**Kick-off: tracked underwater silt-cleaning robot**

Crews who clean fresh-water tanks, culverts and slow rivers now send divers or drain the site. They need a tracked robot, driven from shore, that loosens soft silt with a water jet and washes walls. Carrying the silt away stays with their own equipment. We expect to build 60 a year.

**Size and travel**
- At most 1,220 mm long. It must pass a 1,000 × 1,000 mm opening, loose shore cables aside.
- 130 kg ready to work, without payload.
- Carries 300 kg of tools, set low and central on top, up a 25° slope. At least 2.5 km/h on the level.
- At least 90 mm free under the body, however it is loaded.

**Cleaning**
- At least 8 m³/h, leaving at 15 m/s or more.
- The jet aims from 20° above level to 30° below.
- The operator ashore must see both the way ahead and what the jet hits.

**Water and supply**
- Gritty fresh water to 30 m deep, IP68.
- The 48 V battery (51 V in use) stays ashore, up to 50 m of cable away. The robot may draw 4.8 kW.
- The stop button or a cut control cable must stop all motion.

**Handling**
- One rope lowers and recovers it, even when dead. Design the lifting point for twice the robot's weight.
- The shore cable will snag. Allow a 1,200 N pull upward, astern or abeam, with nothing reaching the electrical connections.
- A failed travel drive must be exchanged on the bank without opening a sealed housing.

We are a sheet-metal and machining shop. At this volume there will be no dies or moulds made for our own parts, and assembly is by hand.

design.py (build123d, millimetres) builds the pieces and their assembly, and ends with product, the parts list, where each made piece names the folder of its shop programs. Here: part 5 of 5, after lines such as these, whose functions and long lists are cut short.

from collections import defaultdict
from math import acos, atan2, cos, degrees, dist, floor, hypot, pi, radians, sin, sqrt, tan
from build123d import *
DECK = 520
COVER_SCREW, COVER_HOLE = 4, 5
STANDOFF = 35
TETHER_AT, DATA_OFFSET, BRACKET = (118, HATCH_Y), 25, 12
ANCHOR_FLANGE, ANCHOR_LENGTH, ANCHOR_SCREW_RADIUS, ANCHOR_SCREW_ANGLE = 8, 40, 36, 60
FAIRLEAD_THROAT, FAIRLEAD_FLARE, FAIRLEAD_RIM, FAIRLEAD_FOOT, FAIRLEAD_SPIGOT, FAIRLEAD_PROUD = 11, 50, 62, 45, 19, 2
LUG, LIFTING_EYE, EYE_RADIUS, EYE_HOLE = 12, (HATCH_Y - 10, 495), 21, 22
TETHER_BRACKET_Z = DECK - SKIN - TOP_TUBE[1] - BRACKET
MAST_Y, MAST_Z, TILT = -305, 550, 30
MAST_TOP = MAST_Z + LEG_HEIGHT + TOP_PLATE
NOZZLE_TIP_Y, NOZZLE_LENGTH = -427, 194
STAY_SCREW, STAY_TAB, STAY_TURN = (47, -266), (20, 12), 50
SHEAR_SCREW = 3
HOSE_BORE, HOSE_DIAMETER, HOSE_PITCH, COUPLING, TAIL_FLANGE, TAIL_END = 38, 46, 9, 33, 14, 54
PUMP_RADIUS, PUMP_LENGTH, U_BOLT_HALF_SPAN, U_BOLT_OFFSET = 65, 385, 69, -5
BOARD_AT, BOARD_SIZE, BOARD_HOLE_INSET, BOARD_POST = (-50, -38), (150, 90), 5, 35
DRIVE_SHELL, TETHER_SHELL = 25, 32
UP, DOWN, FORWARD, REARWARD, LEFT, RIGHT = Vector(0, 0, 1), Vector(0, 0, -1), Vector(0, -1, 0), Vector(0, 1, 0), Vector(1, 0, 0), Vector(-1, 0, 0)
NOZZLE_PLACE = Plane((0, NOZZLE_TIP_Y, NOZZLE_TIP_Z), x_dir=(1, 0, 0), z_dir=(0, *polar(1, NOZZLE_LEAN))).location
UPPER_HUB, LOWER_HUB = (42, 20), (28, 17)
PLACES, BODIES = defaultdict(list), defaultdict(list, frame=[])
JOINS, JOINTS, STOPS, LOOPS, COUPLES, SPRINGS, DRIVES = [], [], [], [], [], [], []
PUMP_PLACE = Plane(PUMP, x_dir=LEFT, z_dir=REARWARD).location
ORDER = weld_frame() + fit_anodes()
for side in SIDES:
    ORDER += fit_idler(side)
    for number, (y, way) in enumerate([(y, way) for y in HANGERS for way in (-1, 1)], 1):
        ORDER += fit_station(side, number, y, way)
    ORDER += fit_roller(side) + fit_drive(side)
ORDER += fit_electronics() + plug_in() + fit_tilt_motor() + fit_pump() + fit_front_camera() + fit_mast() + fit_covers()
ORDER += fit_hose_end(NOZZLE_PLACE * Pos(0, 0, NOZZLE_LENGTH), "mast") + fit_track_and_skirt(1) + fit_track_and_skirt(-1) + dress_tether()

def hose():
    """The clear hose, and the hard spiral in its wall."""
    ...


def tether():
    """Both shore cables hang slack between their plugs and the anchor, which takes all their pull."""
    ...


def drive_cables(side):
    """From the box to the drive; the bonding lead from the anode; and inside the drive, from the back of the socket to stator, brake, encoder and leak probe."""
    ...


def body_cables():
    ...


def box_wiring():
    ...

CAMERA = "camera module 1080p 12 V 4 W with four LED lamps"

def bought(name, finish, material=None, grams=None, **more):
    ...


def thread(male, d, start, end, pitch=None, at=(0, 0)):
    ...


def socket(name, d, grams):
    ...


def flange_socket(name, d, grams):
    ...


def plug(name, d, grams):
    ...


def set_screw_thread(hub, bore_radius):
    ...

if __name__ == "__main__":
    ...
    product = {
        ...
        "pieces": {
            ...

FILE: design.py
            "Lower sprocket": bought("stainless chain sprocket 06B-1, 13 teeth, bore 14 with keyway", "blackened steel", "stainless steel 304", 90, threads=[set_screw_thread(LOWER_HUB, 7)]),
            "Limit switch": bought("inductive proximity switch 24 V NPN 5 mm IP68", "#4aa3df plastic", "PBT-GF30", 25),
            "Camera module": bought(CAMERA, "black plastic", "ABS", 45),
            "Lamp": bought(CAMERA, "chrome", "PC", 1),
            "Camera glass": bought("toughened sight glass 58 x 5", "clear", "glass", 33),
            "Motor driver": bought("brushless motor driver 24 to 60 V, 40 A, 60 A peak, with Hall and leak inputs, brake output and RS-485", "blackened steel", "aluminium 6063-T6", 320),
            "Main contactor": bought("single-pole DC contactor 48 V 150 A, coil 24 V, with precharge resistor and mirror contact", "black plastic", "PBT-GF30", 300),
            "Fuse block": bought("fuse block 58 V with minus bar and fuses of 50, 50, 35 and 5 A", "black plastic", "PBT-GF30", 130),
            "Pump relay": bought("DC relay 48 V 40 A, coil 24 V", "black plastic", "PBT-GF30", 70),
            "Converter": bought("DC/DC converter 18 to 75 V in, 24 V 120 W out", "black plastic", "PBT-GF30", 170),
            "Modem": bought("video and data modem 12 V with RS-485", "black plastic", "PBT-GF30", 50),
            "Small gland": bought("GLAND M12", "stainless steel"),
            "Small socket": socket("6 poles of 2 A", 12, 20),
            "Small plug": plug("6 poles of 2 A", 12, 15),
            "Pump socket": socket("2 poles of 40 A", 20, 50),
            "Pump plug": plug("2 poles of 40 A", 20, 40),
            "Drive socket": flange_socket("3 poles of 60 A and 8 of 2 A", DRIVE_SHELL, 90),
            "Drive plug": plug("angled, 3 poles of 60 A and 8 of 2 A", DRIVE_SHELL, 70),
            "Tether socket": flange_socket("2 poles of 160 A", TETHER_SHELL, 150),
            "Tether plug": plug("angled, 2 poles of 160 A", TETHER_SHELL, 160),
            "Tether anchor": bought("potted termination of the aramid-armoured tether, 5 kN", "stainless steel", "stainless steel 316", 330),
            "Drive probe": bought("leak probe, pin of 4", "blue plastic", "PBT-GF30", 2),
            "Box probe": bought("leak probe, self-adhesive pad", "blue plastic", "PBT-GF30", 2),
            "Anode": bought("bolt-on magnesium anode for fresh water, 120 x 22 x 24", "aluminium", "magnesium", 110),
            "Bond lug": bought("ring terminal M6 for 4 mm2, tinned, with a sealing sleeve", "aluminium", "copper", 2),
            "Bond pin": bought("slotted spring pin ISO 8752 3 x 8", "stainless steel", "stainless spring steel 301", 0.3),
            "Grommet": bought("split push-in cable grommet 10 x 14", "black rubber", "rubber EPDM", 1),
            "Standoff": bought("hexagon standoff M4 x 35, male and female", "stainless steel", "stainless steel 304", 11, threads=[thread(True, COVER_SCREW, 0, -6), thread(False, COVER_SCREW, STANDOFF, STANDOFF - 10)]),
            "Board post": bought("hexagon standoff M3 x 35, male and female", "brass", "brass C360", 7, threads=[thread(True, 3, 0, -6), thread(False, 3, BOARD_POST, BOARD_POST - 10)]),
            "Pivot screw": bought("shoulder screw ISO 7379 12 x 45", "stainless steel", "stainless steel 304", 65, threads=[thread(True, 10, 0, -16)]),
            "Shock screw": bought("shoulder screw ISO 7379 8 x 45", "stainless steel", "stainless steel 304", 25, threads=[thread(True, 6, 0, -11)]),
            "Eye screw": bought("shoulder screw ISO 7379 8 x 25", "stainless steel", "stainless steel 304", 17, threads=[thread(True, 6, 0, -11)]),
            "Can screw": bought("ISO4762 M5x25", "stainless steel"),
            "Housing screw": bought("ISO4762 M5x70", "stainless steel"),
            "Brake screw": bought("ISO4762 M4x35", "stainless steel"),
            "Encoder screw": bought("ISO4762 M3x10", "stainless steel"),
            "Drive bolt": bought("ISO4762 M8x25", "stainless steel"),
            "Unit screw": bought("ISO4762 M4x10", "stainless steel"),
            "Board screw": bought("ISO4762 M3x6", "stainless steel"),
            "Lid screw": bought("ISO4762 M5x16", "stainless steel"),
            "Box screw": bought("socket cap screw M5 x 10 with serrated flange", "stainless steel", "stainless steel 304", 3.5, threads=[thread(True, 5, 0, -10)]),
            "Tilt motor screw": bought("ISO4762 M6x12", "stainless steel"),
            "Switch screw": bought("ISO4762 M3x20", "stainless steel"),
            "Reducer screw": bought("ISO4762 M6x90", "blackened steel"),
            "Anode screw": bought("ISO4762 M6x40", "stainless steel"),
            "Anchor screw": bought("ISO4762 M6x35", "stainless steel"),
            "Bond screw": bought("ISO4762 M6x12", "stainless steel"),
            "Socket screw": bought("ISO4762 M3x10", "stainless steel"),
            "Shear screw": bought("nylon socket cap screw M3 x 8, shears at 150 to 200 N", "black plastic", "PA6", 0.1, threads=[thread(True, SHEAR_SCREW, 0, -8)]),
            "Nozzle dowel": bought("ISO2338 5x10", "stainless steel"),
            "Front clamp screw": bought("socket cap screw M6 x 45 with captive washer", "blackened steel", "stainless steel 304", 12, threads=[thread(True, 6, -21, -45)]),
            "Rear clamp screw": bought("socket cap screw M6 x 60 with captive washer", "blackened steel", "stainless steel 304", 16, threads=[thread(True, 6, -36, -60)]),
            "Cover screw": bought("ISO7380 M4x6", "stainless steel"),
            "Long cover screw": bought("ISO7380 M4x8", "stainless steel"),
            "Skirt screw": bought("button head screw with flange ISO 7380-2 M4 x 10", "stainless steel", "stainless steel 304", 1.6, threads=[thread(True, COVER_SCREW, 0, -10)]),
            "Cover washer": bought("self-adhesive nylon washer 4.3 x 9 x 1", "black plastic", "PA6", 0.1),
            "Hub screw": bought("ISO10642 M6x16", "stainless steel"),
            "Leg screw": bought("ISO10642 M5x16", "stainless steel"),
            "Cradle screw": bought("ISO10642 M4x12", "stainless steel"),
            "Set screw": bought("ISO4026 M4x12", "stainless steel"),
            "Short set screw": bought("ISO4026 M4x6", "stainless steel"),
            "Tension bolt": bought("ISO4017 M10x110", "stainless steel"),
            "End bolt": bought("ISO4017 M10x25", "stainless steel"),
            "Tension nut": bought("ISO4035 M10", "stainless steel"),
            "Pivot nut": bought("ISO7040 M10", "stainless steel"),
            "Lock nut": bought("ISO7040 M8", "stainless steel"),
            "Shock nut": bought("ISO7040 M6", "stainless steel"),
            "Clinch nut": bought("CLINCH M4", "stainless steel"),
        },
        "bodies": BODIES,
        "joins": JOINS,
        "joints": JOINTS,
        "stops": STOPS,
        "loops": LOOPS,
        "couples": COUPLES,
        "springs": SPRINGS,
        "drives": DRIVES,
        "rolls": {"along": FORWARD, "wheels": [["left wheel 2", "Wheel disc-5"]], "driven_by": "left wheel 2"},  # the wheels run on the tracks, and these on the floor
        "carries": [{"on": ["Top tube-1", "Top tube-2"], "newtons": 3000}],
        "tools": [{"on": "Nozzle-1", "at": NOZZLE_PLACE.position, "payload_kg": 6}],  # no weight, but the jet's reaction of 60 N
        # The 48 V battery (16 LiFePO4 cells, 51 V), its fuse of 160 A and contactor, the earth-leakage monitor and the stop button stay ashore
        # 48 V, 105 A at most, with everything at its rating: concentric tether 2 x 35 mm2, 50 m, 0.05 ohm, which leaves 46 V
        #   -> plug of 160 A -> 25 mm2 -> main contactor, in the plus only -> fuse block -> two motor drivers (50 A fuses; 36 A, 60 A peak each), pump relay (35 A fuse; 27 A).
        #   The minus goes unswitched to the fuse block's minus bar. The drivers report their currents and the rail's voltage to the controller, which sets their supply-current limits for 3.3 kW together.
        # 24 V, 5 A: converter, between the contactor's live side (5 A fuse) and the minus bar -> controller board -> tilt bridge (2 A), both coils, both brakes (0.4 A each), limit switches.
        # 12 V, 1 A and 5 V, 0.2 A: regulators on the board -> cameras with their lamps, modem; logic.
        # Each driver -> one cable (3 x 4 mm2 and 8 cores) with a plug at each end -> stator, brake, Hall encoder and leak probe of its drive.
        # Pump relay -> 2 x 4 mm2 -> pump. Board -> one plugged cable each -> tilt motor, two cameras, two limit switches; and a lead to the box's leak probe.
        # On the board, two leads have the same plug only where their pins are the same. On the box's six small sockets each supply has poles of its own
        #   (1: 24 V, 2: 12 V, 3: ground, 4: switch, 5: video; the tilt motor 4 and 6), so a camera or switch in the wrong one gets no power.
        # The thin shore cable carries video, commands and two stop loops of 10 mA, one in each lead of relay K1 on the board, whose contact feeds coils and brakes.
        # Either contact of the button, a cut cable or a short between the loops drops K1, which takes the power from drives and pump, lets the brakes close and holds the tilt bridge off.
        # The button also opens the contactor ashore, and the board checks the main contactor's mirror contact before each start.
        "cables": [*hose(), *tether(), *drive_cables("left"), *drive_cables("right"), *body_cables(), *box_wiring()],
        "order": ORDER,
        "show": [
            {"move": {"left sprocket": 400, "right sprocket": 400}, "seconds": 1.5},
            {"move": {"mast": TILT, "impeller": 1440}, "seconds": 1.5},
            {"move": {"mast": -20, "impeller": 2880}, "seconds": 1.5},
            {"move": {"left sprocket": 0, "right sprocket": 0, "mast": 0, "impeller": 4320}, "seconds": 1.5},
        ],
        "spec": {
            "size": [None, 1220, None], "volts": 48, "watts": 4800, "ip": 68,
            "grams": 130000,
            # Twice its weight on the lug; a snagged tether against the tracks' grip, upward, astern and abeam; and a fouled stay wire until its screw shears
            "loads": [{"on": "Lifting lug-1", "newtons": 2950, "way": UP, "at": (0, LIFTING_EYE[0], LIFTING_EYE[1] + EYE_HOLE / 2)},
                      {"on": "Tether bracket-1", "newtons": 1200, "way": UP, "at": (TETHER_AT[0] + ANCHOR_SCREW_RADIUS - 11, TETHER_AT[1], TETHER_BRACKET_Z)},
                      *[{"on": "Fairlead-1", "newtons": 1200, "way": way, "at": Vector(*TETHER_AT, DECK) + way * (FAIRLEAD_RIM - 15)} for way in (REARWARD, LEFT)],
                      {"on": "Top plate-1", "newtons": 200, "way": REARWARD, "at": (*STAY_SCREW, MAST_TOP)}],
            # From the strainer to the hose, and from the hose to the jet
            "flows": [{"of": "water", "bar": 2.2, "in": (PUMP_PLACE * Pos(0, 0, 30)).position, "out": (PUMP_PLACE * Pos(0, 0, PUMP_LENGTH + TAIL_END - 3)).position, "bore": 12},
                      {"of": "water", "bar": 2.2, "in": (NOZZLE_PLACE * Pos(0, 0, NOZZLE_LENGTH + TAIL_END - 3)).position, "out": (NOZZLE_PLACE * Pos(0, 0, 3)).position, "bore": 12}],
        },
    }
